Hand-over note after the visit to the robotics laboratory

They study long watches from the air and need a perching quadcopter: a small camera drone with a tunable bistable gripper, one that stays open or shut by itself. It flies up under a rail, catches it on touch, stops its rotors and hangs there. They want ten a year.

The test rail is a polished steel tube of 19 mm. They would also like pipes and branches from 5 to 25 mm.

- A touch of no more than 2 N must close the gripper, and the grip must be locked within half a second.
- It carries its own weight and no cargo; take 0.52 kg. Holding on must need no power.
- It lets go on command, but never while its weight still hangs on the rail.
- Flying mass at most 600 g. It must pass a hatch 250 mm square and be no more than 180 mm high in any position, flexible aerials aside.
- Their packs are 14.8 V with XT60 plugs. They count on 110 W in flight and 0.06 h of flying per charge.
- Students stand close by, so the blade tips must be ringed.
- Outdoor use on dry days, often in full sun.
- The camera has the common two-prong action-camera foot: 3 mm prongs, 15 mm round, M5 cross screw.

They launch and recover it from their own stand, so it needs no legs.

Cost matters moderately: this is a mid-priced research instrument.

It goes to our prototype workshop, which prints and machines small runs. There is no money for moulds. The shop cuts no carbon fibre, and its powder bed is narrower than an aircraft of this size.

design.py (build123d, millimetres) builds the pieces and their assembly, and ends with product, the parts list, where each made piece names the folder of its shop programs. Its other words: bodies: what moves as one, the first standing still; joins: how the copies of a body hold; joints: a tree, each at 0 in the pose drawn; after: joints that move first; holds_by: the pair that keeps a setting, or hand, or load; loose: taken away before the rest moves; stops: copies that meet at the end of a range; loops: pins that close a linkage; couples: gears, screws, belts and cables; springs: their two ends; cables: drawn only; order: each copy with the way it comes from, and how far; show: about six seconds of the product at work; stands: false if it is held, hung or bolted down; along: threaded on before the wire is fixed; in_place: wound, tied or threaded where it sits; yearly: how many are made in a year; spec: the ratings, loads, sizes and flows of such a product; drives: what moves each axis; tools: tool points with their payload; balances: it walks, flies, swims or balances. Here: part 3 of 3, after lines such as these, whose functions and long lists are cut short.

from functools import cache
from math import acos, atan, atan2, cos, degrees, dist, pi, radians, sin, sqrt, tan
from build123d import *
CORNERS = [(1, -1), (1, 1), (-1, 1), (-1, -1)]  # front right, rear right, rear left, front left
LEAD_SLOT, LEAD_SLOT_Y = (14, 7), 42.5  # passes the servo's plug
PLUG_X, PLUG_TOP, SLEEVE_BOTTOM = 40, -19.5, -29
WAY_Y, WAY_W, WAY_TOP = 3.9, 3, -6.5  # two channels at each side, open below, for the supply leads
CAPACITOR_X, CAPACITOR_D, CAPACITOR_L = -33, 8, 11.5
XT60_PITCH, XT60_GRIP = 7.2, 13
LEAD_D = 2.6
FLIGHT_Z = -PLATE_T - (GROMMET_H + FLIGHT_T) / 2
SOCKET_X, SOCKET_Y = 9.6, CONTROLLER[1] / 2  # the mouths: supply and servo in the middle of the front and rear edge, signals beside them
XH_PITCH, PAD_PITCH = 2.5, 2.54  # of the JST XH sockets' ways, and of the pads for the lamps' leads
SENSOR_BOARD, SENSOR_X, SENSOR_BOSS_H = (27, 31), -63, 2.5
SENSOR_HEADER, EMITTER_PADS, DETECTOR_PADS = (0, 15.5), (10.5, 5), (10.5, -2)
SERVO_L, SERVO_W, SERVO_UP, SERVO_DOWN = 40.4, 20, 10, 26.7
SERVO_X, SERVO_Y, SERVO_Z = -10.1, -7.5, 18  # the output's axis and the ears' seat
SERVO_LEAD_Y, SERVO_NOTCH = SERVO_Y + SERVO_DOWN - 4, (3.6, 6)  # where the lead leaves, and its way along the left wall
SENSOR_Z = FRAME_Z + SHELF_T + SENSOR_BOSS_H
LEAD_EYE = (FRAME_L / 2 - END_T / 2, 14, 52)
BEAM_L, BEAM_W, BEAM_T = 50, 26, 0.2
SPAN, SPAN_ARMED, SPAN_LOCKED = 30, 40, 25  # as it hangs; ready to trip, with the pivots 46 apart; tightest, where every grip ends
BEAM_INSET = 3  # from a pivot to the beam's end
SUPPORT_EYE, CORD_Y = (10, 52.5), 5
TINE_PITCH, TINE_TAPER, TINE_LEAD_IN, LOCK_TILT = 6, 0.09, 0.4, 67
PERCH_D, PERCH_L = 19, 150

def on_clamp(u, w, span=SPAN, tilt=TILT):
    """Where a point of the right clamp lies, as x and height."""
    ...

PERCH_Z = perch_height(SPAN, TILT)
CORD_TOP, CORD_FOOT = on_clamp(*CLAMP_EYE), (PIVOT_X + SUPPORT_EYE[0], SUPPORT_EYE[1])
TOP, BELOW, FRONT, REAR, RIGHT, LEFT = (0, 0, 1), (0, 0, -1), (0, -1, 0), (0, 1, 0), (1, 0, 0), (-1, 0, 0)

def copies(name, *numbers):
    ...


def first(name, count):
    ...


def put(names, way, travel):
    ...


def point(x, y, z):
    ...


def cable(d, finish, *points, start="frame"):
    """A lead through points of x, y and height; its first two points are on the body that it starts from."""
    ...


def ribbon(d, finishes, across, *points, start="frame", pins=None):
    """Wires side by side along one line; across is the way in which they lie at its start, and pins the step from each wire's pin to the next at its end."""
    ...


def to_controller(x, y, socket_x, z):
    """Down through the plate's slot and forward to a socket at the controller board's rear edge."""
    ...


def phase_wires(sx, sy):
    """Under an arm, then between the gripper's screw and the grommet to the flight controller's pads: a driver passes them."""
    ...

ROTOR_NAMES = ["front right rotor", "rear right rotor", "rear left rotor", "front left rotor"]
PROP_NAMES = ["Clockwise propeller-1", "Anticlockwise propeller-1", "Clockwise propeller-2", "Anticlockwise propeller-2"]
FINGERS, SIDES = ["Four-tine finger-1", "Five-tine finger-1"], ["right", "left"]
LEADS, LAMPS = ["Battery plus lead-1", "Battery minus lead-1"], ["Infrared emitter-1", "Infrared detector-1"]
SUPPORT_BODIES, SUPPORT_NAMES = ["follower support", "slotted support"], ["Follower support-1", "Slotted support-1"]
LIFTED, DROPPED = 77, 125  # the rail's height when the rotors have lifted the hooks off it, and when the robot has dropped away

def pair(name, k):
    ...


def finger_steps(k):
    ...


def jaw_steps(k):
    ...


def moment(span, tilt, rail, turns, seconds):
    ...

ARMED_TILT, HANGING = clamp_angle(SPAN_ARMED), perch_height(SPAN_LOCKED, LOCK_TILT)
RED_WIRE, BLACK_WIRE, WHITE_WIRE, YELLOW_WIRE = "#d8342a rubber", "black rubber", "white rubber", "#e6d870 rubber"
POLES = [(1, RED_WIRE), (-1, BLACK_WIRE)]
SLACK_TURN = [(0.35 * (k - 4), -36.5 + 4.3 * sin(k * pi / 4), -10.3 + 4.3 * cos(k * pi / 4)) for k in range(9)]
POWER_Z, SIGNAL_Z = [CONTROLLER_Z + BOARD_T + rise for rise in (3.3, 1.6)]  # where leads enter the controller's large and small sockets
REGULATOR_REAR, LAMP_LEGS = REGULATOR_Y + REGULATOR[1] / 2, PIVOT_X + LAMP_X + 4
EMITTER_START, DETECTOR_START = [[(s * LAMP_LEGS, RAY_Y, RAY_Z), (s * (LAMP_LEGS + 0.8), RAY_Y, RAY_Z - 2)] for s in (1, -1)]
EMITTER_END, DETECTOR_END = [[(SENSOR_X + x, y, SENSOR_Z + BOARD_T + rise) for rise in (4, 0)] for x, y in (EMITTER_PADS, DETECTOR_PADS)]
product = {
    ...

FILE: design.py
    "springs": [{"copy": "Beam-1", "from": ["left clamp", point(-on_clamp(-BEAM_INSET, 0)[0], 0, on_clamp(-BEAM_INSET, 0)[1])], "to": ["right clamp", point(on_clamp(-BEAM_INSET, 0)[0], 0, on_clamp(-BEAM_INSET, 0)[1])]},
                *[{"copy": f"Return cord-{k + 1}", "from": [SUPPORT_BODIES[k], point(s * CORD_FOOT[0], s * CORD_Y, CORD_FOOT[1])], "to": [f"{SIDES[k]} clamp", point(s * CORD_TOP[0], s * CORD_Y, CORD_TOP[1])]} for k, s in enumerate((1, -1))]],
    "drives": [*[{"joint": name, "by": [f"Motor stator-{k + 1}", f"Motor bell-{k + 1}"], "rated": 0.035, "peak": 0.058, "speed": 144000} for k, name in enumerate(ROTOR_NAMES)],
               {"joint": "crank", "by": ["Servo case-1", "Servo output-1"], "rated": 0.49, "peak": 1.47, "speed": 375}],
    "tools": [{"on": FINGERS[1], "at": point(0, 0, PERCH_Z + PERCH_D / 2), "payload_kg": 0.52}],  # the fingers carry the robot's own weight and no cargo
    "balances": True,  # it flies
    "stands": False,
    # Battery rail: 4S pack, 14.8 V, 48 A peak, through the XT60 pair (the isolator) and two 2.6 leads to the flight controller, with the capacitor across it.
    # As on any multirotor, the pack has neither fuse nor protection board, which could stop the rotors in the air: the flight controller watches its voltage.
    # Motors: each on one 20 A speed controller of the flight controller, by three 1.5 phase wires, 12 A peak; sensorless, no brakes.
    # 5 V rail: the flight controller's own, 1 A, to receiver and flow sensor by one four-core lead each. The radio's disarm switch and failsafe stop the rotors.
    # 6 V rail: the regulator, 3 A, from the battery rail to J1 of the controller board, and from its J2 to the servo (2.6 A stalled, with its own potentiometer).
    # 3.3 V rail: U2 of the controller board, 80 mA, from its J4 to the Bluetooth module, and from its J3 to the sensor board, which drives the emitter and reads the detector.
    # Interlock: J5 joins the two controllers. A release, by Bluetooth or by the pilot's RELEASE switch, is obeyed only while the flight controller signals FLYING
    # (armed, at hovering thrust), so the hooks are unloaded first. GRIPPED tells it when it may stop the rotors. Without a pulse, as at power-up, the servo stays put.
    # Only the leads of motors, supply plug, capacitor and lamps are soldered. All others end in keyed JST plugs, with slack to lower the tray by 25 and plug them.
    # No two sockets of the controller board are alike: J1 and J2 are XH with two and three ways; J3, J4 and J5 are SH with three, four and five.
    # J1: 1 red (6 V), 2 black. J2: 1 orange (pulse), 2 red, 3 brown. The lamps' black leads are ground: the emitter's cathode and the detector's anode.
    # The sensor lead is crimped crossed: ways 1 (TRIP), 2 (3.3 V) and 3 (ground) of J3 go to ways 3, 1 and 2 of the sensor board's header.
    "cables": [
        *[wire for sx, sy in CORNERS for wire in phase_wires(sx, sy)],
        # Supply plug and capacitor to the flight controller
        cable(LEAD_D, RED_WIRE, (PLUG_X + XT60_PITCH / 2, 0, -16.5), (42.6, 0.7, -15), (38.5, 2.9, -11.8), (32, WAY_Y, -9.4), (25, WAY_Y, -8.6), (19, WAY_Y, -8.4), (14, WAY_Y, FLIGHT_Z - LEAD_D / 2)),
        cable(LEAD_D, BLACK_WIRE, (PLUG_X - XT60_PITCH / 2, 0, -16.5), (35.6, -1.2, -15.3), (32.6, -3.5, -12.3), (27, -WAY_Y, -9.5), (20, -WAY_Y, -8.4), (14, -WAY_Y, FLIGHT_Z - LEAD_D / 2)),
        *[cable(0.9, wire, (CAPACITOR_X, s * 1.7, -11), (-32.9, s * 1.8, -10.4), (-31.6, s * 2.9, -8.1), (-28.5, s * 3.15, -7.2), (-20, s * 3.15, -7.3), (-14, s * 3.15, FLIGHT_Z - 0.45)) for s, wire in POLES],
        # Flight controller to regulator, regulator to controller board with a turn of slack, and the interlock
        *[cable(1.2, wire, (s * 2.1, -13, -4.6), (s * 2.1, -20, -4.2), (s * 2.1, -40, -4.2), (s * 2.1, -49, -6.4), (s * 2.1, -56, -6.8), (s * 2.1, REGULATOR_REAR, -6.8)) for s, wire in POLES],
        *ribbon(1.2, [RED_WIRE, BLACK_WIRE], RIGHT, (0, REGULATOR_REAR, -6.8), (0, -56, -7), (-0.4, -47, -7.6), *SLACK_TURN, (1.1, -31, -8.4), (0.3, -25, POWER_Z + 0.6), (0, -SOCKET_Y, POWER_Z), pins=(XH_PITCH, 0, 0)),
        cable(1.2, WHITE_WIRE, (5.4, -9.5, FLIGHT_Z - 0.6), (5.5, -11, -8.5), (6, -16, -10), (6.3, -23, -7.6), (6.6, -29.5, -6), (6.9, -32.6, -7.3), (7.3, -33.9, -10.3),
              (7.8, -32.6, -13.3), (8.5, -29.5, SIGNAL_Z + 0.1), (SOCKET_X, -23, SIGNAL_Z), (SOCKET_X, -SOCKET_Y, SIGNAL_Z)),
        # Flight controller to receiver and flow sensor
        cable(1.2, BLACK_WIRE, (3, -14, -7.7), (3.2, -20, -8), (3.6, -36, -9.8), (3, -50, -11), (3, -74, -11.2), (3, -83, -11), (3, -89.5, -7), (3, -91, 0), (3, -91, 6)),
        cable(1.2, YELLOW_WIRE, (-3, -14, -7.7), (-3.2, -20, -8), (-3.6, -36, -9.8), (-3, -50, -11), (-3, -66, -11.3), (-3, -82, -11.3), (-7, -94, -15), (-12, -106, -21.5),
              (-12, -116, -25), (-8.5, -119, -30), (-5.5, -115, -31.3), (-5, -110.3, -31.3)),
        # Servo, sensor board and Bluetooth module to the controller board
        *ribbon(1.2, ["#5a3420 rubber", RED_WIRE, "#f08a20 rubber"], TOP, (-SERVO_L / 2 - 2, SERVO_LEAD_Y, SERVO_Z), (-31, SERVO_LEAD_Y, SERVO_Z), (-50, 14, 23), (-62, 14, 23), (-69, 17, 13),
                (-60, 23, 6), (-40, 33, 8), (-19, 40.5, 13), (-5, 42, 11), *to_controller(0, 42, 0, POWER_Z), pins=(XH_PITCH, 0, 0)),
        cable(1.4, BLACK_WIRE, (SENSOR_X, SENSOR_HEADER[1], SENSOR_Z + 3.5), (SENSOR_X, 21, SENSOR_Z + 3.5), (-59, 31, 37), (-45, 40, 31), (-22, 44.5, 22), (-7.5, 44.5, 14), *to_controller(-4.3, 44.2, -SOCKET_X, SIGNAL_Z)),
        cable(1.2, YELLOW_WIRE, (47, 20, 49.5), (47.2, 20, 51), (51, 20.5, 55.8), (58, 21, 55), (62, 22, 48), (60, 23, 41), (53, 24, 37), (40, 23, 35.5), (25, 20.6, 34), (16, 20.8, 33.8), (9, 28, 28), (6, 40, 15),
              *to_controller(4.3, LEAD_SLOT_Y, SOCKET_X, SIGNAL_Z)),
        # Emitter and detector to the sensor board: the leads leave the lamps' legs downward, and pass under the open fingers
        *ribbon(0.9, [BLACK_WIRE, WHITE_WIRE], REAR, *EMITTER_START, (48.5, 13, 58), (50.5, 9, 57), (46.5, 6, 53.5), (LEAD_EYE[0], 10.5, 52), LEAD_EYE,
                (43.2, 18, 52), (38, 24, 51.5), (20, 24, 46), (-30, 22, 44), (-46, 19, 46), (-52, 10, 46), *EMITTER_END, start="follower support", pins=(0, PAD_PITCH, 0)),

        *ribbon(0.9, [BLACK_WIRE, WHITE_WIRE], REAR, *DETECTOR_START, (-46, 9, 57), (-54, 2, 54), *DETECTOR_END, start="slotted support", pins=(0, PAD_PITCH, 0)),
    ],
    "order": [
        {"put": ["Main plate-1"]},
        *[put([f"Motor {n}-{k + 1}" for n in ("base", "stator", "windings", "bell")] + pair("Motor bearing", k), BELOW, 25) for k in range(4)],
        put(first("Motor screw", 16), TOP, 12),
        {"group": "flight board", "steps": [{"put": ["Flight controller-1"]}, put(first("Grommet", 4), TOP, 10)]},
        put("@flight board", BELOW, 25), put(first("Stack screw", 4), TOP, 16), put(first("Stack nut", 4), BELOW, 15),
        {"group": "guard", "steps": [{"put": ["Guard-1"]}, put("Regulator-1", FRONT, 40), put("Cage bridge-1", TOP, 20),
                                     put("Right cheek-1", TOP, 30), put("Left cheek-1", TOP, 30),
                                     put(copies("Cheek screw", 1, 2, 3), RIGHT, 10), put(copies("Cheek screw", 4, 5, 6), LEFT, 10)]},
        put("Camera mount-1", TOP, 15), put(first("Mount rear screw", 2), TOP, 35), put(first("Mount nut", 2), BELOW, 8),
        put("@guard", BELOW, 45), put(first("Guard screw", 4) + first("Mount front screw", 2), TOP, 35),
        put(["Capacitor-1", "Supply plug-1"], BELOW, 22), put(first("Plug screw", 2), BELOW, 25),
        put("Aerial holder-1", TOP, 20), put(first("Tail screw", 2), TOP, 35),
        *[{"group": f"{side} finger", "steps": finger_steps(k)} for k, side in enumerate(SIDES)],
        {"group": "hand", "steps": [{"put": ["Beam-1"]}, *jaw_steps(0), *jaw_steps(1)]},
        {"group": "guide", "steps": [{"put": ["Guide frame-1"]}, put("Pinion-1", TOP, 25), put("Pinion axle-1", TOP, 25), put("Axle screw-1", TOP, 30), put("Axle nut-1", BELOW, 10)]},
        *[{"group": SUPPORT_BODIES[k], "steps": [{"put": [SUPPORT_NAMES[k]]}, put(f"Lamp hood-{k + 1}", way, 16), put(LAMPS[k], way, 12)]} for k, way in enumerate([RIGHT, LEFT])],
        {"group": "gripper", "steps": [
            {"put": ["Gripper base-1"]}, put(copies("Base nut", 1, 4), FRONT, 8), put(copies("Base nut", 2, 3), REAR, 8),
            *[put(pair("Servo nut", k) + pair("Frame nut", k), way, 10) for k, way in enumerate([LEFT, RIGHT])],
            put(["Servo case-1", "Servo output-1", "Servo disc-1"], FRONT, 65), put(first("Servo washer", 4), FRONT, 35), put(first("Servo screw", 4), FRONT, 35),
            put("@guide", TOP, 10), put(first("Frame screw", 4), TOP, 30), put("@follower support", TOP, 25), put("@slotted support", TOP, 45),
            put(first("Guide rod", 2), RIGHT, 100), put(first("Rod clip", 2), TOP, 15),
            put("Crank-1", FRONT, 25), put(["Hub screw-1", "Crank screw-1"], FRONT, 20),
            put("@hand", TOP, 30), put(copies("Pivot bush", 1, 4), FRONT, 10), put(copies("Pivot bush", 2, 3), REAR, 10),
            put(first("Pivot screw", 2), FRONT, 40), put(first("Pivot nut", 2), REAR, 10), {"put": first("Return cord", 2), "in_place": "opened"},
            put("Sensor board-1", TOP, 20), put(first("Sensor screw", 4), TOP, 20), put("Bluetooth module-1", REAR, 25)]},
        put("@gripper", TOP, 25), put(first("Base screw", 4), BELOW, 40),
        {"group": "tray", "steps": [{"put": ["Battery tray-1"]}, put(first("Standoff screw", 4), BELOW, 15), put(first("Standoff", 4), TOP, 10),
                                    put("Controller board-1", TOP, 10), put(first("Controller nut", 4), TOP, 10), put("Battery pad-1", BELOW, 10)]},
        put("@tray", BELOW, 30), put(first("Tray screw", 4), BELOW, 25),
        {"group": "flow sensor", "steps": [{"put": ["Flow sensor holder-1"]}, put("Flow sensor-1", BELOW, 20)]},
        put("@flow sensor", BELOW, 20), put(first("Flow holder screw", 2), BELOW, 25),
        put(["Receiver-1", "Upper aerial-1", "Lower aerial-1"], TOP, 30),
        put(PROP_NAMES, BELOW, 25), put(first("Propeller screw", 8), BELOW, 25),
        {"group": "pack", "steps": [{"put": ["Battery-1"]}, put(LEADS, REAR, 25), put("Battery socket-1", TOP, 25)]},
        put("@pack", BELOW, 30), {"put": ["Battery strap-1"], "in_place": "tied"},
        put("Perch-1", FRONT, 200),  # in use the robot flies up to the rail and the fingers close round it
    ],
    "show": [moment(SPAN_LOCKED, LOCK_TILT, HANGING, 0, 0.4),  # the servo draws the grip tight
             moment(SPAN_LOCKED, LOCK_TILT, LIFTED, 2, 0.7),  # the rotors take the weight
             moment(SPAN_ARMED, ARMED_TILT, LIFTED, 3, 0.5),  # the servo widens the span
             moment(BEAM_L, 0, PERCH_Z, 5, 0.6),  # the beam is pulled flat
             moment(BEAM_L, 0, DROPPED, 7, 0.7),  # the servo holds it flat while the robot drops away
             moment(SPAN_ARMED, -ARMED_TILT, DROPPED, 8, 0.5),  # the cords turn it upward, and the robot is armed again
             moment(SPAN_ARMED, -ARMED_TILT, PERCH_Z, 11, 1.2),  # it rises, and presses the arch onto the rail
             moment(SPAN_ARMED, ARMED_TILT, LIFTED, 12, 0.3),  # the beam snaps through and cuts the infrared ray
             moment(SPAN_LOCKED, LOCK_TILT, LIFTED, 13, 0.5),  # the servo draws the supports together, and the combs wedge
             moment(SPAN_LOCKED, LOCK_TILT, HANGING, 14, 0.8)],  # the rotors run down, and it settles on its hooks
    "spec": {"grams": 490, "volts": 14.8, "watts": 110, "run_hours": 0.06, "use": "outdoor"},
}
